Hello,

Our robotics laboratory studies how planetary rovers drive and lose grip on loose sand. We need a four-wheeled rover test bed with all four wheels driven and steered, able to turn on the spot and drive straight sideways. We expect to order two a year.

It works in dry, fine sand, indoors, at speeds up to 100 mm/s. It must climb and cross 20° slopes, pass stones 60 mm high, and not roll away when stopped. All four wheels must stay on the ground when one side climbs 15° while the other descends 15°. If a wheel jams, one side of the running gear may be twisted against the body with 30 N m, and nothing may give.

With its wheels straight it must fit a ramp 700 mm wide and a lift 900 mm long. Two people carry it, so keep it under 30 kg. It carries 3 kg of changing instruments on top. We also change treads between test series, without opening the drives.

We compare wheel turns with true speed over the ground, and that reading must keep its scale as the wheels sink. Our 2D laser scanner (60 mm square, four M3 threads on 44 x 24 mm, two leads with fitted plugs) must tip at least 40° either way. An outside survey station follows two of our prisms, 42 mm across with M6 studs.

Our chargers serve 25.9 V batteries. Allow for 120 W over 2 hours. A bystander must be able to stop the drives while the computer keeps logging, and letting go of the stop must start nothing.

This is a middle-priced research machine: good bought units are welcome where they earn their place. A small machine shop will build it. There is no money for moulds or dies, and two technicians assemble it with hand tools.

Regards

**Design reasoning**

**1. What sand and slope ask of a wheel**

I plan on 24 kg plus 3 kg of instruments: 265 N, or 66 N a wheel. A 20° slope takes 265 x sin 20° = 91 N. Sand drag, assumed at 0.2 of the load, adds 50 N. On a wheel of 106 mm radius that is 141 / 4 x 0.106 = 3.7 N m on average. Uphill, with the centre of mass about 0.3 m up, the lower pair carries two thirds of the load and needs 141 / 3 x 0.106 = 5.0 N m a wheel. I specify 5 N m rated and 10 N m peak.

**2. Keeping four wheels down**

- A rigid chassis lifts a wheel on the first stone.
- Springs soft enough to lose only half the wheel load over 60 mm have 0.55 N/mm. Then 3 kg of instruments lowers the body 13 mm.
- I choose a passive rocker on each side, coupled so that they turn against each other and the body takes their mean pitch.

A balance bar could couple them, but it would span the 310 mm body and take space from the instruments. Four equal mitre gears (module 2, 24 teeth) do it inside. At 30 N m and 20.5 mm mean radius, the two meshes carry about 730 N each if they share equally. Even one alone sees 1,460 / (10 x 1.7 x 0.37) = 232 MPa at the tooth root, against 350 or more for hardened steel. Levers meet rubber buffers at ±20°. There 30 N m gives 30 / 0.042 = 714 N, against the buffer's 900 N.

**3. Room for a quarter turn**

Wheelbase 600 and track 510 mm give 812 mm length and 622 mm width over the hub screws. A turning wheel sweeps a radius of about 115 mm. The body's corner is 141 mm from the steering axis.

That axis passes through the wheel's centre. If it ran down the leg, 62 mm inboard, a 47 N pull would turn the steering with 2.9 N m, more than its 2.4 N m rating.

**4. The drive inside the drum**

A 62 mm motor behind the leg would stand bare in the thrown sand and sweep a radius of about 133 mm, more than the wheel itself, so it goes inside the wheel. It is a 22 mm, 14 W motor with a 5.3:1 planetary head and a 100:1 strain wave set. At 5 N m and 100 mm/s the wheel needs 4.7 W. A planetary reducer alone with 1° of lash would hide 1.9 mm of travel at the rim, which spoils slip measurement.

The hub drum runs on two 40 x 52 x 7 bearings, 37 mm apart. Felt and a seal with a dust lip keep sand out. The lips run on a ground sleeve of 420 stainless, which must be hardened; the model doesn't ask for that yet.

**5. Treads that come off**

Each tread is two printed PA12 halves with 36 ribs each, clamped between 3 mm discs. Twelve tie rods are faced 0.4 mm shorter than the measured pair, so the screws squeeze the middle seam shut. Cap, four hub screws, twelve rim screws and outer disc come off, and the treads slide out while the drive stays closed. A pair of another length needs its own rods.

**6. Steering, and its weak bearing**

Turning a standing wheel takes about 0.7 x 66 N x 26.5 mm = 1.2 N m. A 5 W motor with 9:1 and a size 8 strain wave gearhead of 100:1 gives 2.4 N m rated, 4.8 N m peak, over ±90°.

The gearhead's crossed roller bearing alone carries the leg, 252 mm above the ground. Rated pull tilts it with 47 x 0.252 = 11.8 N m, peak pull with 23.7. From memory, this size allows about 3.5 N m running and 19.5 standing. Hard pulling shortens its life and a stalled wheel can dent it. A stronger gearhead is wider and pushes plate and beam toward the body. The small one would be a wearing part and fails the 30 N m, so it must give way to a gearhead whose bearing takes at least 11.8 N m running and more than 25 N m standing. How far plate and beam then move has to be worked out, and so has the joint between them, which has nothing to spare.

The steering plate sits 2 mm deep in its beam. Two M5 screws at 8 kN keep that joint shut to 16,000 x 0.010 / 6 = 27 N m. Peak pull with the wheel across gives 94 x 0.276 = 26 N m, and half the rover on that wheel adds 133 x 0.018 = 2 N m. At that peak the joint just begins to open. The screws still hold, with 28 / 0.005 = 5,600 N of their 16,000, but the new joint must stay shut.

**7. Rockers and pivots**

Each rocker is a 10 mm plate with two 10 x 20 mm beams, all 6061. With half the rover on one wheel and peak pull, the beam's weakest hole sees 30 N m and 75 MPa, against about 240 MPa yield. With the wheel across, 26 N m twists it instead; the stress at its holes has to be worked out.

The pivot shafts are 15 mm, in 420 stainless with 600 MPa yield. The whole rover on one side gives 265 x 0.129 = 34 N m, or 103 MPa at the outer bearing and about 115 MPa at the keyway beside it. Peak pull sideways on both wheels adds 188 x 0.300 = 56 N m, and the keyway then sees about 305 MPa. Each shaft has two 6002 bearings in blocks dowelled to the 5 mm floor.

**8. A body that opens on every side**

A folded box would lose stiffness with each opening. A frame of 20 x 20 profile carries the load, so any 1.5 mm panel can come off. The 3 mm lid stands on four posts. Taking a 200 mm strip over a 287 mm span, 30 N gives 7 MPa. Leads pass through the 12 mm gap beneath it, so the body isn't dust-tight. Brush strips over that gap and the shaft slots, foam in the grommets and plugs in the front panel's open holes, none of them in the model yet, must keep sand from gears and boards.

**9. Reading the ground, the surroundings and the position**

An ordinary lens changes scale as the wheels sink. I put a 50 mm asphere one focal length, 90.8 mm, from the camera lens's viewpoint. The rays to the ground are then parallel and the scale holds. At 30 frames a second, 100 mm/s moves the picture 3.3 mm a frame, within the 46 mm opening. Two lamps light the ground.

The scanner rocks in a cradle driven by a 1.5 N m servo. Its leads pass through the hollow far axle. The two prisms stand on a post at the lid's rear corner.

**10. Power, stopping and cables**

- A 25.9 V, 14 Ah battery holds 363 Wh, against 240 Wh asked. One of 10 Ah holds 259 Wh when new, but only 207 Wh once a fifth of its capacity is gone. The larger one has 28 cells of 3.5 Ah, 18.5 mm across and 65 mm long. In three layers, two cells long, they take 93 x 130 x 51 mm of its 100 x 150 x 56 mm case.
- One contact of the stop button holds a relay, the other a transistor in series. Either cuts the drives, while the computer has its own supply ahead of them. Only a separate start button pulls the relay in again.
- There are no brakes. A resistor across the motor rail slows the rover, and gear friction alone must hold it. That may let 27 kg roll into someone, so each wheel motor must get a spring-applied brake that opens only while the motor rail is live, good for at least 91 / 3 x 0.106 = 3.2 N m at the wheel. It draws on the battery and lengthens the motor, which has only 3 mm left before the leg, so room for it has to be found.
- An 8 mm harness feeds each wheel. Between grips on beam and leg, 225 mm hangs free over a span of at most 200 mm.

**Making, at two a year**

- Printed PA12: treads and optical housing, which need no moulds.
- Milled 6061: legs, arms, steering plates, rocker plates, bearing blocks. Shapes keep to few set-ups.
- Turned 6061: hubs and housings. Seats that centre a strain wave set are finished to their measured mates, with 0.005 mm of play.
- Sawn: beams, hanger and profiles, then drilled or tapped; the beams' slots are milled.
- Laser-cut 5052: floor, discs and panels. The lid has reliefs beside its bends.
- Turned 420 stainless: shafts and seal sleeves; the sleeves must then be hardened and ground.
- Bought: motors, reducers, bearings, seals, gears, battery, computer, sensors and optics.

**Assembly and service**

1. Put the slot nuts in the profiles, join the frame and screw on the floor.
2. Build both half shafts, set them on their dowels, add cross shaft and pinions, and shim and grease the gears.
3. Fit electronics, battery and panels.
4. Build each wheel drive. Motor and wave generator slide in last, into the meshed cup, and come out again with the wheel whole.
5. Add leg, steering unit and beam. Screw the rocker plates to the pivot shafts, then the beams to the plates.
6. Fit the lid with its sensors, plug in the cables, zero steering and tilt, and test the stop.

**Check against the brief**

- Length and width: met, 812 of 900 and 622 of 700 mm.
- Mass: met, about 24 kg, with 6 kg left for stronger gearheads and brakes.
- Speed: met; 90°/s at 106 mm radius is 166 mm/s.
- 20° slopes: to be tested. The lower wheels need their full rating of 5 N m, with 10 N m at peak, and grip in sand is open. Each kilogram that gearheads and brakes add takes 5.0 / 27 = 0.19 N m more, past that rating, so the final weight needs a stronger strain wave set, or this one's life worked out. Even with its centre of mass at lid height, the rover tips sideways only at 28°.
- Standing on the slope: missed without brakes; to be tested with them.
- Stones of 60 mm: the feet of the legs, just inboard of the wheels, are 79 mm up and the lamps about 85 mm. That leaves 19 mm for sinking. Climbing to be tested.
- Uneven ground: met, ±20° against 15°.
- 30 N m: met at gears and buffers, missed at the steering bearing. If a jammed wheel causes it by a pull at the ground, that bearing sees 30 / 0.300 x 0.252 = 25 N m, against about 19.5 standing.
- Instruments, 3 kg: met, 7 MPa in the lid against about 190 MPa yield.
- Tread change: met, with matching rods.
- Ground speed scale: held only with the lens's viewpoint at the focus. Each millimetre off costs 19 / 90.8² = 0.2% over 19 mm of sinking, so it must be measured and the housing's height made to suit; sharpness while sinking to be tested.
- Scanner: tilt met, ±45° at work, stops at ±50°. An RJ45 plug passes its 16 mm axle; the other plug's size must come from the buyer.
- Prisms: they fit, on M6 threads; one looks mostly to the rear and one mostly to the left, so a turning rover hides them from a fixed station. This stays open: the buyer must say if those sides are enough, or they need a turning mount.
- Turning on the spot and driving sideways: met, with the wheels at 50° and 90°.
- Two hours at 120 W: met; with a fifth of its capacity gone the battery still holds 25.9 x 14 x 0.8 = 290 Wh, against 240 Wh. That leaves the brakes 50 Wh, or 25 W; whether they keep within it has to be checked.
- Stop: met by the circuit; to be tested on each rover.
- Steering bearing: overloaded in hard pulling, and also when crossing a 20° slope (66 x sin 20° x 0.252 = 5.7 N m against about 3.5); missed with this gearhead, and the stronger one's life is to be tested.
- Cost: not costed; parts and shop work must be priced before release.

**Overloaded steering, unbraked wheels**

The model that follows still has the small gearheads and motors without brakes. Both hold up its release.

design.py (build123d, millimetres) builds the pieces and their assembly, and ends with product, the parts list, where each made piece names the folder of its shop programs. Its other words: bodies: what moves as one, the first standing still; joins: how the copies of a body hold; joints: a tree, each at 0 in the pose drawn; stops: copies that meet at the end of a range; couples: gears, screws, belts and cables; rolls: how it runs on the floor; cables: drawn only; order: each copy with the way it comes from, and how far; show: about six seconds of the product at work; along: threaded on before the wire is fixed; carries: the load of its use; yearly: how many are made in a year; spec: the ratings, loads, sizes and flows of such a product; drives: what moves each axis; tools: tool points with their payload. Part 1 of 4:

FILE: design.py
"""Four-wheel-steered planetary rover test bed. x to the right, y forward, z up."""
import math

from build123d import *


# ---- Chassis
WHEELBASE, TRACK = 600, 510
AXLE_Z, BEAM_Z, PIVOT_Z = 106, 276, 300
ROCKER_RANGE, STEER_RANGE, TILT_RANGE = 20, 90, 50  # the scanner works within 45 of level, and has its stops at 50
CORNERS = {"rear right": (1, -1), "front right": (1, 1), "rear left": (-1, -1), "front left": (-1, 1)}
SIDES = {"right": 1, "left": -1}

# ---- Screws and fits
PITCH = {2: 0.4, 2.5: 0.45, 3: 0.5, 4: 0.7, 5: 0.8, 6: 1}
CLEAR = {2: 2.4, 2.5: 2.9, 3: 3.4, 4: 4.5, 5: 5.5, 6: 6.6}
SINK = 2.24  # ISO 10642 head, in diameters
HEADS = {"ISO4762": {2: (3.8, 2), 2.5: (4.5, 2.5), 3: (5.5, 3), 4: (7, 4), 5: (8.5, 5)},
         "ISO7380": {3: (5.7, 1.65), 4: (7.6, 2.2), 5: (9.5, 2.75), 6: (10.5, 3.3)}}
HEX_KEY = {2: 1.5, 2.5: 2, 3: 2, 4: 2.5, 5: 3, 6: 4}
PLAY = 0.04  # taken off a plain spigot
LOCATE = 0.005  # taken off a spigot that centres a strain wave set; it and its seat are measured and finished to suit each other
LEAD = 0.5  # lead-in chamfer
FLOAT = 0.3  # left along a stack that screws must not close
CUP_TAP, HUB_TAP, SPLINE_TAP, HOUSING_TAP, LEG_TAP, STEER_SIDE_TAP, SHAFT_TAP, BLOCK_TAP, READER_TAP, BRACKET_TAP = 7, 7.1, 6.5, 9, 17, 9.2, 14, 12, 10, 9  # depths of blind threads

# ---- Catalogue units
PARALLEL_KEY_B = 5  # width
PARALLEL_KEY_H = 5  # height
PARALLEL_KEY_L = 20  # length over the round ends
PARALLEL_KEY_CHAMFER = 0.3  # chamfer of the long edges
CABLE_TIE_W = 3.6  # strap width
CABLE_TIE_T = 1.2  # strap thickness
CABLE_TIE_HEAD_L = 6.4  # head length, along the strap
CABLE_TIE_HEAD_W = 6.2  # width over all, across the head
CABLE_TIE_HEAD_H = 4.6  # head height, outward from the bundle
MAGNETIC_ENCODER_D = 40.74  # ring diameter over its magnetic rim
MAGNETIC_ENCODER_BORE = 15  # bore, H7
MAGNETIC_ENCODER_WIDE = 10  # width of the magnetic rim
MAGNETIC_ENCODER_HUB = 27  # hub diameter
MAGNETIC_ENCODER_TALL = 18  # ring height with its hub
MAGNETIC_ENCODER_SET = 4  # set screws, two at 90 degrees
MAGNETIC_ENCODER_VERNIER = 63  # poles on a second track, by which the reader knows its place in the turn; 0 if incremental
MAGNETIC_ENCODER_GAP = 0.2  # air gap as drawn
MAGNETIC_ENCODER_RL = 35  # reader length, along the rim
MAGNETIC_ENCODER_RH = 25  # reader depth, away from the ring
MAGNETIC_ENCODER_RT = 10  # reader thickness, along the shaft
MAGNETIC_ENCODER_RS = 28  # between the reader's two M3 screws
MAGNETIC_ENCODER_RX = 17  # from the reader's sensing face to its screws
MAGNETIC_ENCODER_CABLE = 4.5  # cable diameter
STRAIN_WAVE_CUP_OD = 40  # circular spline outer diameter, h7
STRAIN_WAVE_CUP_W = 5  # circular spline width
STRAIN_WAVE_CUP_PCD = 35  # its bolt circle
STRAIN_WAVE_CUP_N = 6  # its screws, class 12.9; some makers drill 16 from size 17 up
STRAIN_WAVE_CUP_HOLE = 2.9  # its screw holes
STRAIN_WAVE_CUP_L = 25.8  # length over all
STRAIN_WAVE_CUP_PD = 27.94  # pitch diameter of the teeth
STRAIN_WAVE_CUP_BOSS = 17.5  # output boss diameter
STRAIN_WAVE_CUP_BORE = 7  # output boss bore, H7
STRAIN_WAVE_CUP_BPCD = 12.5  # output bolt circle
STRAIN_WAVE_CUP_BN = 6  # output screws
STRAIN_WAVE_CUP_BHOLE = 2.4  # output screw holes
STRAIN_WAVE_CUP_P = 3.6  # how far the input hub stands above the circular spline
STRAIN_WAVE_CUP_HUB = 12.5  # input hub diameter
STRAIN_WAVE_CUP_SHAFT = 5  # motor shaft bore, H7
STRAIN_WAVE_CUP_KEY = 0  # keyway width; 0: held by set screws alone
STRAIN_WAVE_CUP_KH = 0  # keyway depth in the hub
STRAIN_WAVE_CUP_SET = 2  # set screws in the hub, two at 90 degrees

# ---- Wheel: z along the axle, outward from the middle of the tread
DRUM_R, RIB_R, BAND_R, RIM_R = 100, 105, 106, 98
TREAD_W, TREAD_WALL, BAND_W, SHOULDER_W = 53, 3, 4, 9
RIBS, RIB_W = 36, 4
TREAD_FLANGE_R, TREAD_FLANGE_T = 80, 4
DISC_D, DISC_T = 190, 3
DISC_Z = TREAD_W - DISC_T
RIM_SCREWS, RIM_PCD = 12, 172
HUB_SCREWS, HUB_PCD, HUB_PHASE = 4, 36, -15
HUB_CAP_D, HUB_CAP_T = 44, 1
WHEEL_TURN = 7
TIE_ROD_D, TIE_ROD_TAP = 7, 9
TREAD_SQUEEZE = 0.4  # a wheel's tie rods are faced this much shorter than its measured pair of tread halves
TIE_ROD_END = DISC_Z - TREAD_SQUEEZE

# ---- Wheel drive
WHEEL_RATIO = 100
WHEEL_BEARING_BORE, WHEEL_BEARING_OD, WHEEL_BEARING_W, WHEEL_BALL, WHEEL_BALLS = 40, 52, 7, 3, 24
WHEEL_BEARING_Z, WHEEL_SEAT_D = (1, -36), 51.97  # the outer rings turn under the load, so they are tight (P7), which takes up most of their C3 play
RING_SHOULDER_D, RING_SEAT_D = 48.5, 44  # what bears on an outer ring, and on an inner ring
SPLINE_Z = 13
SPLINE_TOP = SPLINE_Z + STRAIN_WAVE_CUP_W
CUP_Z, CUP_BOSS_T = SPLINE_Z + STRAIN_WAVE_CUP_L - STRAIN_WAVE_CUP_P, 0.084 * STRAIN_WAVE_CUP_PD
WAVE_SET_Z = SPLINE_Z - STRAIN_WAVE_CUP_P / 2
CLAMP_RING_T, CUP_DOWELS, CUP_DOWEL_D, CUP_DOWEL_L, CUP_DOWEL_DEPTH = 1.5, 3, 2, 8, 6.5  # the clamp ring shuts the dowels in
WHEEL_MOTOR_D, WHEEL_MOTOR_L, WHEEL_MOTOR_PILOT, WHEEL_MOTOR_PCD, WHEEL_MOTOR_Z, WHEEL_SHOULDER_D = 22, 62, 14, 18, 4, 7
HOUSING_HEAD_D, HOUSING_BORE, HOUSING_RECESS, HOUSING_PCD, HOUSING_SCREWS = 45, 28, 2.5, 34, 6
NOSE_D, NOSE_Z = 27.5, -2  # the carrier's nose: its seat passes the wave generator, and has centred it before it enters the cup
CARRIER_FLANGE_D, CARRIER_BORE, CARRIER_WALL = 45, 23, 3
HUB_FLANGE_D, HUB_FLANGE_T, HUB_FLANGE_PCD, HUB_FLANGE_SCREWS, HUB_WAIST_D = 72, 8, 62, 6, 57
HUB_END = DISC_Z - HUB_FLANGE_T
HUB_SPIGOT_D, SPIGOT_L, HUB_PILOT_L = 24, 2.5, 6  # the pilot enters the drum before the flexspline meets its teeth
SEAL_D, SEAL_OD, SEAL_W, SEAL_PRESS, LIP_PRESS, DISC_BORE, FELT_T = 45, 55, 7, 0.2, 0.6, 47, 4
SEAL_WEB, ROOT_BLEND = 4, 0.4  # the web behind the seal takes the preload of six screws to the bearing
HOLDER_T = SEAL_W + SEAL_WEB
HOLDER_FACE = HOLDER_T - DISC_Z

# ---- Leg and steering: x outward from the steering axis
LEG_W, LEG_T, LEG_BOSS_D, LEG_GAP = 30, 12, 54, 3
LEG_FACE = -TREAD_W - LEG_GAP
LEG_BACK = LEG_FACE - LEG_T
LEG_POCKET, LEG_CABLE_D, LEG_SCREW_Y = 5, 16, 8  # the harness's plug, 14.5 across its corners, passes before the slit bush goes in
ARM_Z, ARM_T, ARM_NOSE, HEEL_R, HEEL_LAND = 236, 10, 22, 6, 1.5
ARM_TOP = ARM_Z + ARM_T
ARM_POCKET, ARM_COUNTERBORE, ARM_COUNTERBORE_D = 1, 3.5, 6
FLAG_T, FLAG_W, FLAG_ANGLE, FLAG_TAB, FLAG_SCREW_X = 1, 9, 105, (44, 12), (-31, -39)
STEER_PLATE_W, STEER_PLATE_T = 32, 10
TONGUE, TONGUE_PLAY = 2, 0.12  # how far the plate is let into its beam, and its room in that slot
STEER_PLATE_Z = BEAM_Z - STEER_PLATE_T / 2
STEER_TOP = STEER_PLATE_Z + STEER_PLATE_T
GEARHEAD_D, GEARHEAD_FLANGE, GEARHEAD_FLANGE_T, GEARHEAD_HOLES = 30, 31, 5, 26
STEER_RATIO, GEARHEAD_PILOT_D, GEARHEAD_PILOT_H, GEARHEAD_CUP_D, CUP_WALL = 100, 23, 1.5, 20, 0.5
OUTPUT_D, OUTPUT_PCD, OUTPUT_SCREWS, OUTPUT_TAP = 22, 15.5, 6, 8
STEER_POCKET_D, STEER_WALL, STEER_MOTOR_PILOT, STEER_MOTOR_PCD, STEER_SHAFT_D, STEER_HUB_D, STEER_SET_Z = 17.5, 3, 9, 13.4, 3, 9, 3.5
STEER_HUB_L, STEER_SHOULDER_D, KEY_HOLE_D = 5.5, 4.5, 2.5
STEER_MOTOR_D, STEER_HEAD_L, STEER_CAN_L, STEER_ENCODER_L = 16, 15, 27, 5
MOTOR_TIE_Z = 298
ZERO_D, ZERO_PITCH, ZERO_L, ZERO_GAP = 5, 0.5, 43, 1  # the switch senses steel to 1.5, and aluminium to 0.7
ZERO_Z = ARM_TOP + FLAG_T + ZERO_GAP

# ---- Rocker
BEAM_T, BEAM_H, BEAM_START = 10, 20, 50
BEAM_END = WHEELBASE / 2 + STEER_PLATE_W / 2
BEAM_X = TRACK / 2 - STEER_PLATE_W / 2 - BEAM_T
ZERO_X = BEAM_X + (BEAM_T - TONGUE) / 2 - TRACK / 2
HARNESS_D, STEER_LEAD_D, LEAD_CLAMP_Y = 8, 4, 252
GRIP_SQUEEZE, GRIP_STUD = 0.4, 8  # a grip on the beam and one on the leg hold the ends of the harness's steering loop
BEAM_GRIP_Y, BEAM_GRIP_POST, BEAM_GRIP_TURN, LEG_GRIP_AT, LEG_GRIP_POST = 270, 10, 30, (32, 8), 25
ROW_START, ROW_PITCH, ROW_HOLES, STEER_SCREW_Y = 60, 10, 12, 8
ROW_ENDS = (ROW_START, ROW_START + ROW_PITCH * (ROW_HOLES - 1))
ROCKER_L, ROCKER_H, ROCKER_T, ROCKER_HEAD_W, ROCKER_HEAD_H, ROCKER_R = 360, 30, 10, 60, 24, 5
ROCKER_X = BEAM_X - ROCKER_T
PIVOT_CAP_D, PIVOT_CAP_T, PIVOT_PCD, PIVOT_SCREWS, PIVOT_PILOT_D = 30, 3, 22, 6, 12
SHANK_D = 17

# ---- Pivots and differential
SHAFT_D, SHAFT_FLANGE_T, END_WASHER_D, END_WASHER_T = 15, 8, 20, 4
PIVOT_BEARING_OD, PIVOT_BEARING_W, PIVOT_SEAT_D = 32, 9, 31.98
BLOCK_W, BLOCK_T, BLOCK_TOP, BLOCK_CORNER, BLOCK_BORE, BLOCK_SCREW_Y, BLOCK_DOWEL_Y = 56, 14, 21, 14, 27, 22, 10
DOWEL_D, DOWEL_L, DOWEL_DEPTH, DOWEL_SEAT = 4, 10, 8, 3.97
DOWEL_SLOT_W, DOWEL_SLOT_L = DOWEL_D + PLAY, 1  # L is between the centres of its round ends
INNER_BLOCK_X, OUTER_BLOCK_X = 41, 131
MITRE_MODULE, MITRE_TEETH, MITRE_FACE, MITRE_BACKLASH, MITRE_FRONT, MITRE_BACK, MITRE_HUB_D = 2, 24, 10, 0.05, 18, 40, 36  # each gear is thinned, so a mesh has 0.1
SHAFT_END = MITRE_FRONT - FLOAT
BUSH_BORE, BUSH_OD, BUSH_PRESS, BUSH_FLANGE_D, BUSH_FLANGE_T, CROSS_COLLAR_D = 10, 16, 0.02, 22, 3, 14  # the bush is pressed in on a sizing mandrel, which leaves it 10 H7
BUSH_END, SHIM_D, SHIM_T = MITRE_BACK + BUSH_FLANGE_T, 16, 0.5  # the shim is chosen at assembly, to set the backlash
PINION_BLOCK_Y = BUSH_END + SHIM_T
KEY_DEPTH, KEYWAY_TOP = 3, 9.8  # DIN 6885 for a 15 shaft
GEAR_KEY_X, LEVER_X, LEVER_T, LEVER_ARM, LEVER_HUB, LEVER_TIP, LEVER_TOP, LEVER_BORE = 30.5, 106, 20, 56, 15, 9, 18, 15.02
BUFFER_D, BUFFER_H, BUFFER_TAP, BUFFER_Y = 25, 15, 8.5, 42
RING_X, RING_SET_Z = 70, MAGNETIC_ENCODER_WIDE + 4
READER_Y, READER_SEAT, READER_POST_W, READER_POST_T, READER_POST_H, READER_FOOT = 37.5, 6.8, 25, 10, 54, 7

# ---- Body
BODY_W, BODY_L, BODY_TOP, PANEL_T = 310, 400, 457, 1.5
FLOOR_TOP, FLOOR_T = 267, 5
FLOOR_Z = FLOOR_TOP - FLOOR_T
AXIS_H = PIVOT_Z - FLOOR_TOP
RAIL, SLOT_W, SLOT_LIP, SLOT_ROOM, SLOT_CORE, CORE_D, RAIL_TAP, CUBE_WALL = 20, 6, 2, 12, 8, 4.2, 15, 4
FRAME_X, FRAME_Y = BODY_W / 2 - PANEL_T - RAIL / 2, BODY_L / 2 - PANEL_T - RAIL / 2
LOW_Z, HIGH_Z = FLOOR_TOP + RAIL / 2, BODY_TOP - RAIL / 2
END_PANEL_Z, NOTCH_Z, TAB_W, TAB_PITCH = 271, 282, 45, 85
END_SCREWS = [(-113, HIGH_Z), (113, HIGH_Z), (-FRAME_X, 362), (FRAME_X, 362)]
REAR_SCREWS, FRONT_SCREWS = END_SCREWS + [(i * TAB_PITCH, LOW_Z) for i in range(-1, 2)], END_SCREWS + [(i * TAB_PITCH / 2, LOW_Z) for i in range(-3, 4)]
FRONT_GRID, FRONT_GRID_Z, FRONT_GRID_D = (47.5, 25), 365, 3  # fixing holes for instruments: five rows, and two columns each side of the middle
FRONT_GRID_HOLES = [(i * FRONT_GRID[0], FRONT_GRID_Z + j * FRONT_GRID[1]) for i in (-2, -1, 1, 2) for j in range(-2, 3)]
FRONT_HOLES = {14: [(-13, 353)], 8: [(13, 353)], 7: [(0, 397)], FRONT_GRID_D: [*FRONT_GRID_HOLES, (0, 348), *[(s * 6, z) for s in (-1, 1) for z in (389, 427)]]}  # by diameter
SIDE_SCREWS = [(s * y, z) for y, z in ((134, HIGH_Z), (FRAME_Y, 371), (134, LOW_Z)) for s in (-1, 1)]
GROMMET_Y, GROMMET_Z, GROMMET_HOLE, GROMMET_LIP = 166, 309, 22, 1.5  # square; the largest plug of a corner, 17.8 x 4.5, passes it
RAIL_NOTCH = (172, 15)  # each panel leaves the middle of its top rail free
SKIRT_Z, SKIRT_FOOT, SKIRT_TOP_L, SKIRT_HEAD, SKIRT_FLANGE, SKIRT_R = 190, 276, 390, 8, 36, 5
SKIRT_SCREWS = [(-126, y) for y in (-158, 68, 158)]
LID_TOP, LID_T, LID_TAB_L, LID_TAB_Z, LID_RELIEF, LID_NOTCH, LID_R = 472, 3, 170, 458, 3, 5, 5
LID_POST, LID_POSTS = LID_TOP - LID_T - BODY_TOP, [(s * FRAME_X, e * 132) for s, e in CORNERS.values()]
FLOOR_SCREWS = [(s * FRAME_X, y) for s in (1, -1) for y in (-110, 0, 110)] + [(x, s * FRAME_Y) for s in (1, -1) for x in (-50, 50)]
FLOOR_CABLE, FLOOR_CABLE_D = (78, 70), 22
CLAMP_BAND, CLAMP_W, CLAMP_REACH = 1.5, 10, 12
SCANNER_EXIT_X, INTERFACE_EXIT_Y, RADIO_EXIT_Y, TILT_EXIT_Y = 104, 146, -98, -155  # where leads pass under the lid

# ---- Under the floor
BATTERY_AT, BATTERY = (-14, -70), (100, 150, 56)
CRADLE_L, CRADLE_FLANGE, CRADLE_LIP, CRADLE_LIP_W, CRADLE_GAP = 120, 16, 14, 60, 0.5
PAD, PAD_T, PAD_SQUEEZED = (90, 120), 6, 4
CRADLE_DEPTH = BATTERY[2] + PAD_SQUEEZED
CRADLE_SCREWS = [(a * 61, b * 34) for a in (-1, 1) for b in (-1, 1)]
CONVERTER_AT, CONVERTER, CONVERTER_SCREW_Y = (87, -77), (62, 66, 56), 26
FUSE_BOX_AT, FUSE_BOX, FUSE_SCREW_Y = (124, 0), (26, 84, 22), 36
PLUG = (18, 24, 38)

# ---- Electronics inside
PCB_T, PCB_INSET = 1.6, 5
SERVO_BOARD, SERVO_AT, POWER_BOARD, POWER_AT, BOARD_POST = (80, 60), (78, 142), (110, 76), (0, -68), 10
TRAY, TRAY_T, TRAY_POST, TRAY_POST_AT, TRAY_SLOT, TRAY_SLOT_X, DRIVER_HOLE = (236, 220), 2, 70, (112, 72), (24, 116), 96, 8
SUPPLY_SOCKET, WHEEL_SOCKET, STEER_SOCKET, SSI_SOCKET = (-33, 0), (27, 11.5), (27, -11.5), (-2, -25)  # on a servo board
POWER_SOCKETS = {"battery": (35, -30), "main switch": (19, -30), "stop button": (-10, -30), "start button": (-40, -29), "converter": (-28, -28), "computer": (-33, 30), "radio": (-19, 32), "scanner": (-7, 32), "interface": (8, 32),
                 "scanner tilt": (30, 32), **{corner: (s * 49, e * 12) for corner, (s, e) in CORNERS.items()}}
TRAY_Z = FLOOR_TOP + TRAY_POST
TRAY_TOP = TRAY_Z + TRAY_T
COMPUTER, COMPUTER_AT, COMPUTER_SCREWS = (150, 110, 48), (0, 48), (120, 80)
IMU, IMU_AT, IMU_SCREW_X = (40, 40, 20), (0, 125), 14

# ---- On the panels
RADIO, RADIO_AT, RADIO_FACE_H, RADIO_RIB, RADIO_SCREWS = (134, 102, 26), (7, 366), 60, 8, (100, 70)
AERIAL_D, AERIAL_L, AERIAL_AT, AERIAL_PITCH = 9, 76, (82, 4, 19), 62
AERIAL_WAYS = ((0.6, 0, 0.8), (-0.15, -0.85, -0.5))
TRACKER, TRACKER_AT, TRACKER_POST = (112, 72), (140, 413), 10
INTERFACE, INTERFACE_AT, INTERFACE_POST = (76, 74), (166, 410), 18
STACK_POSTS = [(y, z) for y in (134, 170, 92) for z in (383, 428)]  # the first four go on to the interface board
MODULE, MODULE_AT = (40, 24, 11), (-12, -2)

# ---- On the lid
STOP_AT, STOP_D, STOP_BASE_H, STOP_HEAD_H, STOP_TRAVEL, STOP_HOLE = (0, -97), 40, 16, 9, 3, 22.3
SWITCH_AT, SWITCH_HOLE = (-50, -121), 12.2
START_AT, START_BEZEL_D, START_BEZEL_H, START_CAP_D, START_L, START_TRAVEL = (-30, -52), 15, 2, 9, 20, 1.5  # flush, so that nothing presses it by chance
POST_AT, POST_L, GUSSET = (126, -175), 63, 20
PRISM_BLOCK, PRISM_BLOCK_H, PRISM_H, PRISM_SEAT, PRISM_D, PRISM_L, PRISM_TURN, PRISM_WELL_D = 22, 30, 22, 6, 42, 34, 30, 10
SCAN_X, SCAN_Y, SCAN_Z, SCAN_TILT = 125, 45, 510, 15
SCANNER_W, SCANNER_LOW, SCANNER_BASE_H, SCANNER_NECK_H, SCANNER_BAND_H, SCANNER_CAP_H, SCANNER_CAP_W = 60, -17, 28, 32, 10, 9, 54
SCANNER_SCREWS = (44, 24)
CHANNEL_X, CHANNEL_W, CHANNEL_H, CHANNEL_T = (68, 189), 80, 26, 3
CHANNEL_SCREWS = [(x, s * 28) for x in (96, 140) for s in (-1, 1)]
BRACKET_W, BRACKET_T, BRACKET_TOP, BRACKET_FOOT, IDLER_X = 46, 8, 23, 15, 72
BRACKET_H = SCAN_Z - LID_TOP - CHANNEL_T
MOTOR_BRACKET_X = CHANNEL_X[1] - BRACKET_T
TILT_MOTOR_W, TILT_HEAD_L, TILT_CAN_L, TILT_CAP_D, TILT_CAP_L = 45, 34, 26, 36, 8
TILT_PILOT_D, TILT_SCREWS, TILT_SHAFT_D, TILT_SHAFT_L = 22, 31, 8, 24
TILT_PLUG_AT, TILT_PLUG_WAY, TILT_PLUG_SIZE = (104, -68, 499), (0.8, -0.6, 0), (12, 16, 26)
YOKE_W, YOKE_L, YOKE_T, YOKE_TOP, YOKE_SCREW_Y, YOKE_BORE = 72, 36, 2, 18, 13, 16  # the bore passes an RJ45 plug, 14.2 across its corners
YOKE_FLANGE_D, YOKE_FLANGE_T, TILT_HUB_D, TILT_HUB_L, AXLE_D, AXLE_L = 34, 6, 18, 15, 21.7, 48
TILT_FLAG_T, TILT_FLAG_PCD, TILT_FLAG_ANGLE, TILT_SWITCH_R, TILT_SWITCH_L = 2, 26, 80, 29, 25
TILT_PIN_D, TILT_PIN_SEAT, TILT_PIN_L, TILT_PIN_R = 5, 4.97, 22, 21
TILT_BAND_L, HOME_SOCKET_D, HOME_SOCKET_L = 8, 8, 6

# ---- Ground camera
EYE_X, OPTIC_Z, OPTIC, OPTIC_WALL, CAMERA_PLATE_T = 235, 103, (62, 60, 93), 3, 5
OPTIC_TOP = OPTIC_Z + OPTIC[2]
ASPHERE_D, ASPHERE_EDGE, ASPHERE_CROWN, RETAINER_T, RETAINER_BORE = 50, 3, 7, 2, 46  # 90.8 focal length
LENS_RING, LENS_RING_GAP = (45, 2.5), 2  # the O-ring that presses the asphere on its seat
OPTIC_SCREWS = [(25, 24), (25, -24), (-25, -24), (5, 24)]
RETAINER_GRID = (50, 48)
LENS_D, LENS_L, LENS_THREAD, LENS_PITCH, CAMERA_D, CAMERA_L, C_MOUNT = 29, 26, 27, 0.5, 29, 30, 25.4
LENS_SPIGOT_L, LENS_RELIEF, LENS_BORE, FILTER_THREAD_L = 4.5, 2, 22, 5  # the lens's filter thread is female
FOCUS_RING_L = 5  # the asphere images the ground 0.35 past the lens's infinity; the camera's back focus is set that much short and locked
HANGER, HANGER_Y, HANGER_Z, HANGER_TOP_SCREWS, HANGER_LOW_SCREWS = 12, 21, (150, 288), (268, 281), (160, 184)
HANGER_X, SOCKET_WALL = ROCKER_X - HANGER / 2, 4
LAMP_PLATE_W, LAMP_PLATE_T, LAMP_BEND_Z, LAMP_TONGUE_W, LAMP_TONGUE_L, LAMP_ANGLE, LAMP_NECK = 56, 3, 120, 12, 48, 45, 4
LAMP_PLUG_AT, LAMP_PLUG_WAY, LAMP_PLUG_SIZE = (216, 202, 363), (0.28, 0, -0.96), (8, 6, 24)
LAMP_SCREWS = [(0, 135), (0, 180)]
LAMP_BOARD, LAMP_BOARD_AT, LAMP_BOARD_SCREW = (30, 52), 31, 9

LOW = (Align.CENTER, Align.CENTER, Align.MIN)
HIGH = (Align.CENTER, Align.CENTER, Align.MAX)
UP, DOWN, RIGHT, LEFT, FORE, AFT = (0, 0, 1), (0, 0, -1), (1, 0, 0), (-1, 0, 0), (0, 1, 0), (0, -1, 0)


# ---- Features
def facing(at, normal, x_dir=None):
    """A place on a face: z points out of the material."""
    return Location(Plane(origin=at, z_dir=normal, x_dir=x_dir))


def circle(pcd, count, z=0, start=0):
    """The points of a bolt circle."""
    turns = [math.radians(start + 360 * i / count) for i in range(count)]
    return [(pcd / 2 * math.cos(a), pcd / 2 * math.sin(a), z) for a in turns]


def grid(width, length, z=0):
    """The corners of a rectangle."""
    return [(a * width / 2, b * length / 2, z) for a in (-1, 1) for b in (-1, 1)]


def board_holes(size):
    return grid(size[0] - 2 * PCB_INSET, size[1] - 2 * PCB_INSET)


def drill(points, normal, d, depth):
    with Locations(*[facing(p, normal) for p in points]):
        Cylinder(d / 2, depth, align=HIGH, mode=Mode.SUBTRACT)


def tap(points, normal, d, depth):
    """A blind thread, with three pitches of tap drill under it."""
    drill(points, normal, d, depth)
    drill(points, normal, d - PITCH[d], depth + 3 * PITCH[d])


def countersink(points, normal, d, depth):
    drill(points, normal, CLEAR[d], depth)
    with Locations(*[facing(p, normal) for p in points]):
        Cone(d / 2, SINK * d / 2, (SINK - 1) * d / 2, align=HIGH, mode=Mode.SUBTRACT)


def lead_in(at, normal, d):
    with Locations(facing(at, normal)):
        Cone(d / 2 - LEAD, d / 2 + LEAD, 2 * LEAD, align=HIGH, mode=Mode.SUBTRACT)


def steps(*rows):
    """The (radius, z) line of a turned surface with z rising. Rows are (diameter, from z, to z) and, where the corners are broken, their two chamfers: negative in a bore."""
    line = []
    for d, start, end, *broken in rows:
        first, last = broken or (0, 0)
        line += [(d / 2 - first, start), (d / 2, start + abs(first))] if first else [(d / 2, start)]
        line += [(d / 2, end - abs(last)), (d / 2 - last, end)] if last else [(d / 2, end)]
    return line


def half_section(outside, inside=None):
    inside = inside or [(0, outside[0][1]), (0, outside[-1][1])]
    with BuildSketch(Plane.XZ) as sketch:
        Polygon(*outside, *inside[::-1], align=None)
    return sketch.sketch


def folded_section(plane, middle, t):
    """Sheet of thickness t along a middle line, bent to an inside radius of t."""
    with BuildSketch(plane) as sketch:
        with BuildLine():
            FilletPolyline(*middle, radius=1.5 * t)
        trace(line_width=t)
    return sketch.sketch


def rounded_slab(width, length, radius, z, height):
    with BuildSketch(Plane.XY.offset(z)) as sketch:
        RectangleRounded(width, length, radius)
    extrude(sketch.sketch, amount=height)


def hexagon(across, z, height, mode=Mode.ADD):
    with BuildSketch(Plane.XY.offset(z)) as sketch:
        RegularPolygon(across / 2, 6, major_radius=False)
    extrude(sketch.sketch, amount=height, mode=mode)


# ---- Standard parts
def make_screw(name):
    standard, size = name.split(" M")
    d, length = map(float, size.split("x"))
    tip = [(0.38 * d, -length), (d / 2, 0.12 * d - length)]
    with BuildPart() as screw:
        if standard == "ISO4026":
            top = 0
            revolve(half_section([*tip, (d / 2, 0)]), Axis.Z)
        elif standard == "ISO10642":
            top = 0
            revolve(half_section([*tip, (d / 2, (1 - SINK) * d / 2), (SINK * d / 2, 0)]), Axis.Z)
        else:
            across, top = HEADS[standard][d]
            revolve(half_section([*tip, (d / 2, 0), (across / 2, 0), (across / 2, top)]), Axis.Z)
            fillet(screw.edges().group_by(Axis.Z)[-1], (0.1 if standard == "ISO4762" else 0.85) * top)
        hexagon(d / 2 if standard == "ISO4026" else HEX_KEY[d], top, -0.35 * d, Mode.SUBTRACT)
    return screw.part


def make_tapping_screw(length):
    with BuildPart() as screw:
        revolve(half_section([(0.3, -length), (1.45, 2.3 - length), (1.45, 0), (2.75, 0), (2.75, 1.4), (1.8, 2.4)]), Axis.Z)
        with Locations((0, 0, 2.4)):
            Box(3, 0.7, 1.4, align=HIGH, mode=Mode.SUBTRACT)
            Box(0.7, 3, 1.4, align=HIGH, mode=Mode.SUBTRACT)
    return screw.part


def make_nut(d, across, height):
    with BuildPart() as nut:
        hexagon(across, 0, height)
        Hole(d / 2)
    return nut.part


def make_lock_nut(d, across, height, overall):
    with BuildPart() as nut:
        hexagon(across, 0, height)
        revolve(half_section(steps((0.95 * across, height, overall, 0, 0.1 * d))), Axis.Z)
        Hole(d / 2)
    return nut.part


def make_o_ring(bore, cord):
    with BuildPart() as ring:
        Torus((bore + cord) / 2, cord / 2)
    return ring.part


def make_ring(bore, outer, height):
    with BuildPart() as ring:
        Cylinder(outer / 2, height, align=LOW)
        Hole(bore / 2)
    return ring.part


def make_pin(d, length):
    with BuildPart() as pin:
        Cylinder(d / 2, length, align=LOW)
        chamfer(pin.edges().filter_by(GeomType.CIRCLE), 0.3)
    return pin.part


def make_standoff(d, length, stud, across=None):
    """Hexagonal, tapped at the top; at the bottom a stud, or tapped through if there is none."""
    with BuildPart() as post:
        hexagon(across or (5.5 if d == 3 else 7), 0, length)
        drill([(0, 0, length)], UP, d, min(2.5 * d, length - 2) if stud else length)
        if stud:
            Cylinder(d / 2, stud, align=HIGH)
    return post.part


def make_slot_nut():
    """z = 0 is the profile's face, x runs along the slot. A sprung ball presses on the slot's floor and keeps it in place."""
    with BuildPart() as nut:
        with BuildSketch(Plane.YZ.offset(-5)):
            half = [(2.85, -0.5), (2.85, -SLOT_LIP), (4.6, -SLOT_LIP), (4.6, -3.6), (2.8, -5.4)]
            Polygon(*half, *[(-y, z) for y, z in half[::-1]], align=None)
        extrude(amount=13)
        with Locations((5.5, 0, (SLOT_CORE - RAIL) / 2 + 1.5)):
            Sphere(1.5)
        Hole(2)
    return nut.part


def make_corner_cube():
    with BuildPart() as cube:
        Box(RAIL, RAIL, RAIL)
        chamfer(cube.edges(), LEAD)
        for way in map(Vector, (RIGHT, FORE, UP)):
            drill([way * RAIL / 2], way, 11.5, RAIL - CUBE_WALL)
            countersink([way * (CUBE_WALL - RAIL / 2)], way, 5, CUBE_WALL)
    return cube.part


def make_grommet():
    """z = 0 is the panel's inner face."""
    lip = GROMMET_LIP
    with BuildPart() as grommet:
        rounded_slab(GROMMET_HOLE + 2 * lip, GROMMET_HOLE + 2 * lip, 2 + lip, -lip, PANEL_T + 2 * lip)
        with BuildSketch():
            Rectangle(2 * GROMMET_HOLE, 2 * GROMMET_HOLE)
            RectangleRounded(GROMMET_HOLE, GROMMET_HOLE, 2, mode=Mode.SUBTRACT)
        extrude(amount=PANEL_T, mode=Mode.SUBTRACT)
        with BuildSketch(Plane.XY.offset(-lip)):
            RectangleRounded(GROMMET_HOLE - 2 * lip, GROMMET_HOLE - 2 * lip, 1)
        extrude(amount=PANEL_T + 2 * lip, mode=Mode.SUBTRACT)
        fillet(grommet.edges().group_by(Axis.Z)[0] + grommet.edges().group_by(Axis.Z)[-1], 0.6)
    return grommet.part


def make_parallel_key_key():
    with BuildPart() as key:
        with BuildSketch():
            SlotOverall(PARALLEL_KEY_L, PARALLEL_KEY_B)
        extrude(amount=PARALLEL_KEY_H)
        chamfer(key.faces().sort_by(Axis.Z)[0].edges() + key.faces().sort_by(Axis.Z)[-1].edges(), PARALLEL_KEY_CHAMFER)
    return key.part


TIED_LEAD = (STEER_MOTOR_D + 1 + STEER_LEAD_D) / 2


def make_cable_tie():
    """Round a steering motor, and its lead toward +x."""
    r, t = STEER_MOTOR_D / 2, CABLE_TIE_T
    wrap = math.degrees(math.acos((r - STEER_LEAD_D / 2) / TIED_LEAD))
    with BuildPart() as tie:
        with Locations((-r - (t + CABLE_TIE_HEAD_H) / 2, 0)):
            Box(CABLE_TIE_HEAD_H, CABLE_TIE_HEAD_L, CABLE_TIE_HEAD_W)
        fillet(tie.edges().filter_by(Axis.X), CABLE_TIE_HEAD_L / 5)
        with BuildSketch():
            for more, mode in ((t, Mode.ADD), (0, Mode.SUBTRACT)):
                with BuildLine():
                    loop = CenterArc((0, 0), r + more, wrap, 360 - 2 * wrap)
                    nose = CenterArc((TIED_LEAD, 0), STEER_LEAD_D / 2 + more, -wrap, 2 * wrap)
                    Line(loop @ 1, nose @ 0)
                    Line(nose @ 1, loop @ 0)
                make_face(mode=mode)
        extrude(amount=CABLE_TIE_W / 2, both=True)
    return tie.part


def make_magnetic_encoder_reader():
    face = MAGNETIC_ENCODER_D / 2 + MAGNETIC_ENCODER_GAP
    with BuildPart() as reader:
        with Locations((face, 0, 0)):
            Box(MAGNETIC_ENCODER_RH, MAGNETIC_ENCODER_RL, MAGNETIC_ENCODER_RT, align=(Align.MIN, Align.CENTER, Align.MIN))
        fillet(reader.edges().filter_by(Axis.Z), 1.5)
        chamfer(reader.faces().sort_by(Axis.Z)[-1].edges(), 0.5)
        for wide, deep in ((3.4, MAGNETIC_ENCODER_RT), (5.8, 3.2)):  # slots for M3 socket heads, to set the air gap
            with BuildSketch(Plane.XY.offset(MAGNETIC_ENCODER_RT)):
                with Locations((face + MAGNETIC_ENCODER_RX, -MAGNETIC_ENCODER_RS / 2), (face + MAGNETIC_ENCODER_RX, MAGNETIC_ENCODER_RS / 2)):
                    SlotCenterToCenter(2, wide)
            extrude(amount=-deep, mode=Mode.SUBTRACT)
        with Locations(Location((face + MAGNETIC_ENCODER_RH, 0, MAGNETIC_ENCODER_RT / 2), (0, 90, 0))):
            Cylinder(MAGNETIC_ENCODER_CABLE / 2 + 1.2, 4, align=(Align.CENTER, Align.CENTER, Align.MIN))  # the cable's sleeve
        with Locations((face + 4, 0, MAGNETIC_ENCODER_RT)):
            Cylinder(1, 0.6, mode=Mode.SUBTRACT)  # marks the sensing point
    return reader.part


def make_magnetic_encoder_ring():
    up = (Align.CENTER, Align.CENTER, Align.MIN)
    with BuildPart() as ring:
        Cylinder(MAGNETIC_ENCODER_D / 2, MAGNETIC_ENCODER_WIDE, align=up)
        for z in (0, MAGNETIC_ENCODER_WIDE - 0.4):  # the edges of the magnetic rim, 1.5 mm thick
            with BuildSketch(Plane.XY.offset(z)):
                Circle(MAGNETIC_ENCODER_D / 2 - 1.5)
                Circle(MAGNETIC_ENCODER_D / 2 - 1.8, mode=Mode.SUBTRACT)
            extrude(amount=0.4, mode=Mode.SUBTRACT)
        if MAGNETIC_ENCODER_VERNIER:
            with BuildSketch(Plane.XY.offset(MAGNETIC_ENCODER_WIDE / 2 - 0.15)):  # parts the two tracks
                Circle(MAGNETIC_ENCODER_D / 2 + 1)
                Circle(MAGNETIC_ENCODER_D / 2 - 0.2, mode=Mode.SUBTRACT)
            extrude(amount=0.3, mode=Mode.SUBTRACT)
        Cylinder(MAGNETIC_ENCODER_HUB / 2, MAGNETIC_ENCODER_TALL, align=up)
        chamfer(ring.edges().group_by(Axis.Z)[-1], 0.5)
        Cylinder(MAGNETIC_ENCODER_BORE / 2, MAGNETIC_ENCODER_TALL, align=up, mode=Mode.SUBTRACT)
        for turn in (0, 90):
            with Locations(Location((0, 0, MAGNETIC_ENCODER_WIDE + 4), (-turn, 90 - turn, 0))):
                Cylinder(MAGNETIC_ENCODER_SET / 2, MAGNETIC_ENCODER_HUB, align=up, mode=Mode.SUBTRACT)
    return ring.part


def make_strain_wave_cup_circular_spline():
    with BuildPart() as ring:
        Cylinder(STRAIN_WAVE_CUP_OD / 2, STRAIN_WAVE_CUP_W, align=(Align.CENTER, Align.CENTER, Align.MIN))
        chamfer(ring.edges().filter_by(GeomType.CIRCLE), 0.01 * STRAIN_WAVE_CUP_OD)
        Hole(0.501 * STRAIN_WAVE_CUP_PD)  # the fine teeth (0.2 to 1 mm high) are drawn as smooth faces
        with PolarLocations(STRAIN_WAVE_CUP_PCD / 2, STRAIN_WAVE_CUP_N):
            Hole(STRAIN_WAVE_CUP_HOLE / 2)
    return ring.part


def make_strain_wave_cup_flexspline():
    r, t = 0.4965 * STRAIN_WAVE_CUP_PD, 0.012 * STRAIN_WAVE_CUP_PD  # outside radius and wall of the cup
    low, b = STRAIN_WAVE_CUP_P + STRAIN_WAVE_CUP_W - STRAIN_WAVE_CUP_L, STRAIN_WAVE_CUP_BOSS / 2
    with BuildPart() as cup:
        with BuildSketch(Plane.XZ):
            with BuildLine():
                Polyline((0, low), (b, low), (b, low + t / 2), (r - 4 * t, low + t / 2), (r - t / 2, low + 4 * t), (r - t / 2, -t), (r, 0), (r, STRAIN_WAVE_CUP_W),
                         (r - 1.5 * t, STRAIN_WAVE_CUP_W), (r - 1.5 * t, -t), (r - 1.5 * t, low + 4.5 * t), (r - 4.5 * t, low + 1.5 * t), (b, low + 1.5 * t), (b, low + 7 * t), (0, low + 7 * t), close=True)
            make_face()
        revolve(axis=Axis.Z)
        Hole(STRAIN_WAVE_CUP_BORE / 2)
        with PolarLocations(STRAIN_WAVE_CUP_BPCD / 2, STRAIN_WAVE_CUP_BN):
            Hole(STRAIN_WAVE_CUP_BHOLE / 2)
        with PolarLocations(STRAIN_WAVE_CUP_BPCD / 2, CUP_DOWELS, 30):
            Hole(CUP_DOWEL_D / 2)
    return cup.part


def make_strain_wave_cup_wave_generator():
    ball, mid = 0.07 * STRAIN_WAVE_CUP_PD, 0.41 * STRAIN_WAVE_CUP_PD  # balls of the thin bearing and their circle; its ellipse (a few tenths) isn't drawn
    up = (Align.CENTER, Align.CENTER, Align.MAX)
    with BuildPart() as plug:
        with Locations((0, 0, STRAIN_WAVE_CUP_W - 0.3)):
            Cylinder(0.475 * STRAIN_WAVE_CUP_PD, STRAIN_WAVE_CUP_W - 0.3, align=up)
        with BuildSketch(Plane.XY.offset(STRAIN_WAVE_CUP_W)):  # gap between the races, where the balls show
            Circle(mid + 0.4 * ball)
            Circle(mid - 0.4 * ball, mode=Mode.SUBTRACT)
        extrude(amount=-STRAIN_WAVE_CUP_W / 2, mode=Mode.SUBTRACT)
        with Locations((0, 0, STRAIN_WAVE_CUP_W / 2)):
            with PolarLocations(mid, 23):
                Sphere(ball / 2)
        with Locations((0, 0, STRAIN_WAVE_CUP_W + STRAIN_WAVE_CUP_P)):
            Cylinder(STRAIN_WAVE_CUP_HUB / 2, STRAIN_WAVE_CUP_W + STRAIN_WAVE_CUP_P, align=up)
            Hole(STRAIN_WAVE_CUP_SHAFT / 2)
            if STRAIN_WAVE_CUP_KEY:
                with Locations((0, STRAIN_WAVE_CUP_SHAFT / 4 + STRAIN_WAVE_CUP_KH / 2, 0)):
                    Box(STRAIN_WAVE_CUP_KEY, STRAIN_WAVE_CUP_SHAFT / 2 + STRAIN_WAVE_CUP_KH, 3 * (STRAIN_WAVE_CUP_W + STRAIN_WAVE_CUP_P), mode=Mode.SUBTRACT)
        with Locations(Location((0, -STRAIN_WAVE_CUP_HUB / 4, STRAIN_WAVE_CUP_W + STRAIN_WAVE_CUP_P / 2), (90, 0, 0)), Location((STRAIN_WAVE_CUP_HUB / 4, 0, STRAIN_WAVE_CUP_W + STRAIN_WAVE_CUP_P / 2), (0, 90, 0))):
            Cylinder(STRAIN_WAVE_CUP_SET / 2, STRAIN_WAVE_CUP_HUB / 2, mode=Mode.SUBTRACT)
    return plug.part


def make_cable_bush(hole, wall, bore):
    """A flange below and a barb above."""
    with BuildPart() as bush:
        revolve(half_section(steps((hole + 4, -2, 0, 1, 0), (hole, 0, wall), (hole + 1.6, wall, wall + 2, 0, 1.2)), steps((bore, -2, wall + 2, -1, -0.5))), Axis.Z)
    return bush.part


def make_cable_clamp(d):
    """The cable runs along y; the screw stands toward +x."""
    with BuildPart() as clamp:
        with BuildSketch(Plane.XZ):
            Rectangle(CLAMP_REACH + 5, 2 * CLAMP_BAND, align=Align.MIN)
            with Locations((0, d / 2 + CLAMP_BAND)):
                Circle(d / 2 + CLAMP_BAND)
                Circle(d / 2, mode=Mode.SUBTRACT)
        extrude(amount=CLAMP_W / 2, both=True)
        drill([(CLAMP_REACH, 0, 0)], DOWN, CLEAR[4], 2 * CLAMP_BAND)
    return clamp.part


def make_race(bore, outer, width, pitch, ball):
    """One ring of a ball bearing, with its groove."""
    with BuildPart() as ring:
        with BuildSketch(Plane.XZ) as section:
            with Locations(((bore + outer) / 4, width / 2)):
                Rectangle((outer - bore) / 2, width)
            chamfer(section.vertices(), 0.3)
            with Locations((pitch / 2, width / 2)):
                Circle(0.52 * ball, mode=Mode.SUBTRACT)
        revolve(axis=Axis.Z)
    return ring.part


def make_wheel_bearing_outer():
    pitch = (WHEEL_BEARING_BORE + WHEEL_BEARING_OD) / 2
    return make_race(pitch + 0.6 * WHEEL_BALL, WHEEL_BEARING_OD, WHEEL_BEARING_W, pitch, WHEEL_BALL)


def make_wheel_bearing_inner():
    pitch = (WHEEL_BEARING_BORE + WHEEL_BEARING_OD) / 2
    with BuildPart() as ring:
        add(make_race(WHEEL_BEARING_BORE, pitch - 0.6 * WHEEL_BALL, WHEEL_BEARING_W, pitch, 0.8 * WHEEL_BALL))
        with Locations(*circle(pitch, WHEEL_BALLS, WHEEL_BEARING_W / 2)):
            Sphere(WHEEL_BALL / 2)
    return ring.part


def make_pivot_bearing_outer():
    with BuildPart() as ring:
        revolve(half_section(steps((PIVOT_BEARING_OD, 0, PIVOT_BEARING_W, 0.3, 0.3)),
                             steps((26.6, 0, 0.3), (20.5, 0.3, PIVOT_BEARING_W - 0.3), (26.6, PIVOT_BEARING_W - 0.3, PIVOT_BEARING_W))), Axis.Z)
    return ring.part


# ---- Wheel
def make_tread_half():
    """Two make a tread; turned face to face their ribs are staggered."""
    shoulder, inner = TREAD_W - SHOULDER_W, DRUM_R - TREAD_WALL
    with BuildPart() as tread:
        with BuildSketch(Plane.XZ) as section:
            with BuildLine():
                Polyline((DRUM_R, shoulder), (DRUM_R, BAND_W), (BAND_R, BAND_W), (BAND_R, 0), (TREAD_FLANGE_R, 0), (TREAD_FLANGE_R, TREAD_FLANGE_T), (inner, TREAD_FLANGE_T),
                         (inner, shoulder - TREAD_WALL), (inner - 4, DISC_Z - TREAD_FLANGE_T), (TREAD_FLANGE_R, DISC_Z - TREAD_FLANGE_T), (TREAD_FLANGE_R, DISC_Z),
                         (DISC_D / 2 + 0.3, DISC_Z), (DISC_D / 2 + 0.3, TREAD_W), (RIM_R, TREAD_W))
                TangentArc((DRUM_R, shoulder), (RIM_R, TREAD_W), tangent=(0, 1))
            make_face()
            fillet(section.vertices().group_by(Axis.X)[-1].sort_by(Axis.Y)[-1], 1.5)
        revolve(axis=Axis.Z)
        with BuildPart(mode=Mode.PRIVATE) as rib:
            with BuildSketch(Plane.XZ):
                with BuildLine():
                    Polyline((RIB_R, shoulder - 4), (RIB_R, 1), (inner + 1, 1), (inner + 1, shoulder), (RIM_R - 1, TREAD_W - 0.5), (DRUM_R + 1, TREAD_W - 0.5))
                    TangentArc((RIB_R, shoulder - 4), (DRUM_R + 1, TREAD_W - 0.5), tangent=(0, 1))
                make_face()
            extrude(amount=RIB_W / 2, both=True)
            fillet([e for e in rib.edges() if e.center().X > DRUM_R + 2 and e.length > 2 * RIB_W], 1.5)
        with PolarLocations(0, RIBS, start_angle=90 / RIBS):
            add(rib.part)
        drill(circle(RIM_PCD, RIM_SCREWS, DISC_Z), UP, TIE_ROD_D + 0.4, DISC_Z)
    return tread.part


def flange_holes(z):
    return circle(HUB_FLANGE_PCD, HUB_FLANGE_SCREWS, z)


def make_outer_disc():
    with BuildPart() as disc:
        Cylinder(DISC_D / 2, DISC_T, align=HIGH)
        Hole(HUB_SPIGOT_D / 2 + 0.15)
        drill(circle(RIM_PCD, RIM_SCREWS), UP, CLEAR[3], DISC_T)
        drill(circle(HUB_PCD, HUB_SCREWS, start=HUB_PHASE), UP, CLEAR[4], DISC_T)
    return disc.part


def make_inner_disc():
    with BuildPart() as disc:
        Cylinder(DISC_D / 2, DISC_T, align=HIGH)
        Hole(DISC_BORE / 2)
        drill(circle(RIM_PCD, RIM_SCREWS) + flange_holes(0), UP, CLEAR[3], DISC_T)
    return disc.part


def make_hub_cap():
    with BuildPart() as cap:
        Cylinder(HUB_CAP_D / 2, HUB_CAP_T, align=HIGH)
        drill(circle(HUB_PCD, HUB_SCREWS, start=HUB_PHASE), UP, CLEAR[4], HUB_CAP_T)
    return cap.part


TIE_ROD = steps((TIE_ROD_D, -DISC_Z, TIE_ROD_END, LEAD, LEAD))


def make_tie_rod():
    """The rim screws draw the outer disc down on its end, which squeezes the tread and limits that squeeze."""
    with BuildPart() as rod:
        revolve(half_section(TIE_ROD), Axis.Z)
        tap([(0, 0, TIE_ROD_END)], UP, 3, TIE_ROD_TAP)
        tap([(0, 0, -DISC_Z)], DOWN, 3, TIE_ROD_TAP)
    return rod.part

# ---- Wheel drive
BEARING_SHOULDER, DRUM_END = WHEEL_BEARING_Z[0] + WHEEL_BEARING_W, HOLDER_FACE + FLOAT  # the seal holder clamps the outer rings and their spacer against the shoulder
HUB_WAIST = (DRUM_END + HUB_FLANGE_T, HUB_END - HUB_FLANGE_T)
HUB_DRUM = (steps((HUB_FLANGE_D, DRUM_END, HUB_WAIST[0], LEAD, 0), (HUB_WAIST_D, *HUB_WAIST), (HUB_FLANGE_D, HUB_WAIST[1], HUB_END, 0, LEAD)),
            steps((WHEEL_SEAT_D, DRUM_END, BEARING_SHOULDER, -LEAD, 0), (RING_SHOULDER_D, BEARING_SHOULDER, HUB_END, 0, -LEAD)))


def make_hub_drum():
    """It is warmed to 100 C to take its bearings."""
    with BuildPart() as drum:
        revolve(half_section(*HUB_DRUM), Axis.Z)
        drill(flange_holes(HUB_END), UP, 3, HUB_FLANGE_T)
        drill(flange_holes(DRUM_END), DOWN, 3, HUB_FLANGE_T)
    return drum.part


OUTPUT_HUB = steps((STRAIN_WAVE_CUP_BORE - LOCATE, CUP_Z - 2, CUP_Z, 0.3, 0), (STRAIN_WAVE_CUP_BOSS, CUP_Z, HUB_END - HUB_PILOT_L), (RING_SHOULDER_D - LOCATE, HUB_END - HUB_PILOT_L, HUB_END, LEAD, 0),
                   (HUB_FLANGE_D, HUB_END, DISC_Z, LEAD, LEAD), (HUB_SPIGOT_D, DISC_Z, DISC_Z + SPIGOT_L, 0, LEAD))
CUP_HOLES, HUB_HOLES = circle(STRAIN_WAVE_CUP_BPCD, STRAIN_WAVE_CUP_BN, CUP_Z), circle(HUB_PCD, HUB_SCREWS, DISC_Z, HUB_PHASE)
CUP_DOWEL_HOLES = circle(STRAIN_WAVE_CUP_BPCD, CUP_DOWELS, CUP_Z, -30)


def make_output_hub():
    """Three dowels take the flexspline's torque: 530 N each at the peak of 10 N m."""
    with BuildPart() as hub:
        revolve(half_section(OUTPUT_HUB), Axis.Z)
        countersink(flange_holes(DISC_Z), UP, 3, HUB_FLANGE_T)
        tap(HUB_HOLES, UP, 4, HUB_TAP)  # blind, to keep sand from the reducer
        tap(CUP_HOLES, DOWN, 2, CUP_TAP)
        drill(CUP_DOWEL_HOLES, DOWN, CUP_DOWEL_D, CUP_DOWEL_DEPTH)
    return hub.part


SEAL_HOLDER = (steps((HUB_FLANGE_D, -DISC_Z, HOLDER_FACE, LEAD, LEAD), (WHEEL_SEAT_D - PLAY, HOLDER_FACE, WHEEL_BEARING_Z[1], -ROOT_BLEND, 0.3)),
               steps((SEAL_OD, -DISC_Z, SEAL_W - DISC_Z, -LEAD, 0), (RING_SHOULDER_D, SEAL_W - DISC_Z, WHEEL_BEARING_Z[1])))


def make_seal_holder():
    with BuildPart() as holder:
        revolve(half_section(*SEAL_HOLDER), Axis.Z)
        drill(flange_holes(HOLDER_FACE), UP, CLEAR[3], HOLDER_T)
    return holder.part


HOUSING_END, HOUSING_TOP = LEG_FACE + FLOAT, SPLINE_Z + HOUSING_RECESS  # the leg clamps carrier, sleeve, inner rings and spacer against the head
MOTOR_HOUSING = (steps((WHEEL_BEARING_BORE - PLAY, HOUSING_END, WHEEL_BEARING_Z[1] - 2, LEAD, 0), (WHEEL_BEARING_BORE, WHEEL_BEARING_Z[1] - 1, BEARING_SHOULDER), (HOUSING_HEAD_D, BEARING_SHOULDER, HOUSING_TOP, LEAD, LEAD)),
                 steps((HOUSING_BORE, HOUSING_END, NOSE_Z - LEAD, -LEAD, 0), (NOSE_D, NOSE_Z, SPLINE_Z), (STRAIN_WAVE_CUP_OD, SPLINE_Z, HOUSING_TOP, 0, -LEAD)))
SPLINE_TAPS = circle(STRAIN_WAVE_CUP_PCD, STRAIN_WAVE_CUP_N, SPLINE_Z, 30)


def housing_holes(z):
    return circle(HOUSING_PCD, HOUSING_SCREWS, z, 30)


def make_motor_housing():
    with BuildPart() as housing:
        revolve(half_section(*MOTOR_HOUSING), Axis.Z)
        tap(housing_holes(HOUSING_END), DOWN, 3, HOUSING_TAP)
        tap(SPLINE_TAPS, UP, 2.5, SPLINE_TAP)
    return housing.part


CARRIER_END, CARRIER_TOP = LEG_FACE - LEG_POCKET, WHEEL_MOTOR_Z + CARRIER_WALL
MOTOR_CARRIER = (steps((CARRIER_FLANGE_D - PLAY, CARRIER_END, LEG_FACE, LEAD, 0), (HOUSING_BORE - PLAY, LEG_FACE, NOSE_Z - 2), (NOSE_D - LOCATE, NOSE_Z - 1, CARRIER_TOP, 0, LEAD)),
                 steps((CARRIER_BORE, CARRIER_END, WHEEL_MOTOR_Z, -LEAD, 0), (WHEEL_MOTOR_PILOT, WHEEL_MOTOR_Z, CARRIER_TOP)))
MOTOR_HOLES = circle(WHEEL_MOTOR_PCD, 3, CARRIER_TOP)


def make_motor_carrier():
    """Motor and wave generator are fixed to it on the bench; it slides in last, into the meshed cup, and comes out with the wheel whole."""
    with BuildPart() as carrier:
        revolve(half_section(*MOTOR_CARRIER), Axis.Z)
        drill(housing_holes(CARRIER_END), DOWN, CLEAR[3], LEG_POCKET)
        drill(MOTOR_HOLES, UP, CLEAR[2], CARRIER_WALL)
    return carrier.part


SPACER_L = WHEEL_BEARING_Z[0] - WHEEL_BEARING_Z[1] - WHEEL_BEARING_W  # a wheel's two spacers are faced to one length, within 0.01
SLEEVE_L = WHEEL_BEARING_Z[1] - LEG_FACE
BEARING_SPACER = (steps((RING_SEAT_D, 0, SPACER_L)), steps((WHEEL_BEARING_BORE + 0.2, 0, SPACER_L, -0.3, -0.3)))
OUTER_SPACER = (steps((WHEEL_BEARING_OD - 0.2, 0, SPACER_L, 0.3, 0.3)), steps((RING_SHOULDER_D, 0, SPACER_L)))
SEAL_SLEEVE = (steps((SEAL_D, 0, SLEEVE_L, 1, LEAD)), steps((WHEEL_BEARING_BORE + PLAY, 0, SLEEVE_L, -LEAD, -LEAD)))


def make_bearing_spacer():
    with BuildPart() as spacer:
        revolve(half_section(*BEARING_SPACER), Axis.Z)
    return spacer.part


def make_outer_spacer():
    with BuildPart() as spacer:
        revolve(half_section(*OUTER_SPACER), Axis.Z)
    return spacer.part


def make_seal_sleeve():
    with BuildPart() as sleeve:
        revolve(half_section(*SEAL_SLEEVE), Axis.Z)
    return sleeve.part


def make_felt_ring():
    """It lies on the leg and wipes the inner disc, to keep sand from the seal; drawn free."""
    return make_ring(SEAL_D, LEG_BOSS_D, FELT_T)


def make_clamp_ring():
    with BuildPart() as ring:
        Cylinder(STRAIN_WAVE_CUP_BOSS / 2, CLAMP_RING_T, align=HIGH)
        Hole(STRAIN_WAVE_CUP_BORE / 2)
        drill(circle(STRAIN_WAVE_CUP_BPCD, STRAIN_WAVE_CUP_BN), UP, CLEAR[2], CLAMP_RING_T)
    return ring.part


def make_wheel_seal():
    """Drawn free: the case is over its bore and both lips under their sleeve. Grease is packed between the lips."""
    r, big = (SEAL_D - LIP_PRESS) / 2, (SEAL_OD + SEAL_PRESS) / 2
    with BuildPart() as seal:
        with BuildSketch(Plane.XZ):
            Polygon((big, 0), (big, SEAL_W), (big - 1.2, SEAL_W), (big - 1.2, 1.8), (r + 2, 1.8), (r + 2, 3.5), (r + 2.8, 4.6), (r + 2, 6.4), (r + 1.4, 6.4), (r, 5), (r + 1.3, 2), (r + 1.3, 1.4), (r + 0.2, 0.8), (r + 0.2, 0.3), (r + 1.6, 0), align=None)
        revolve(axis=Axis.Z)
    return seal.part


def make_steering_wave_generator():
    """The plug with its thin bearing stands on z = 0, and its hub lies below."""
    d, width, hub_d, hub_l, bore, set_z = GEARHEAD_CUP_D - 2 * CUP_WALL - 0.1, 4, STEER_HUB_D, STEER_HUB_L, STEER_SHAFT_D, -STEER_SET_Z
    with BuildPart() as plug:
        revolve(half_section(steps((hub_d, -hub_l, 0), (d, 0, width, 0.3, 0.3)), steps((bore, -hub_l, width))), Axis.Z)
        with Locations((0, 0, width)):
            Torus(0.42 * d, 0.04 * d, mode=Mode.SUBTRACT)
        drill([(hub_d / 2, 0, set_z)], RIGHT, 2, hub_d / 2)
    return plug.part


def motor_shaft(d, start, end):
    """An output shaft with a flat toward +x."""
    with BuildPart() as shaft:
        with Locations((0, 0, start)):
            Cylinder(d / 2, end - start, align=LOW)
        with Locations((d - 0.5, 0, end)):
            Box(d, d, 0.55 * (end - start), align=HIGH, mode=Mode.SUBTRACT)
    return shaft.part
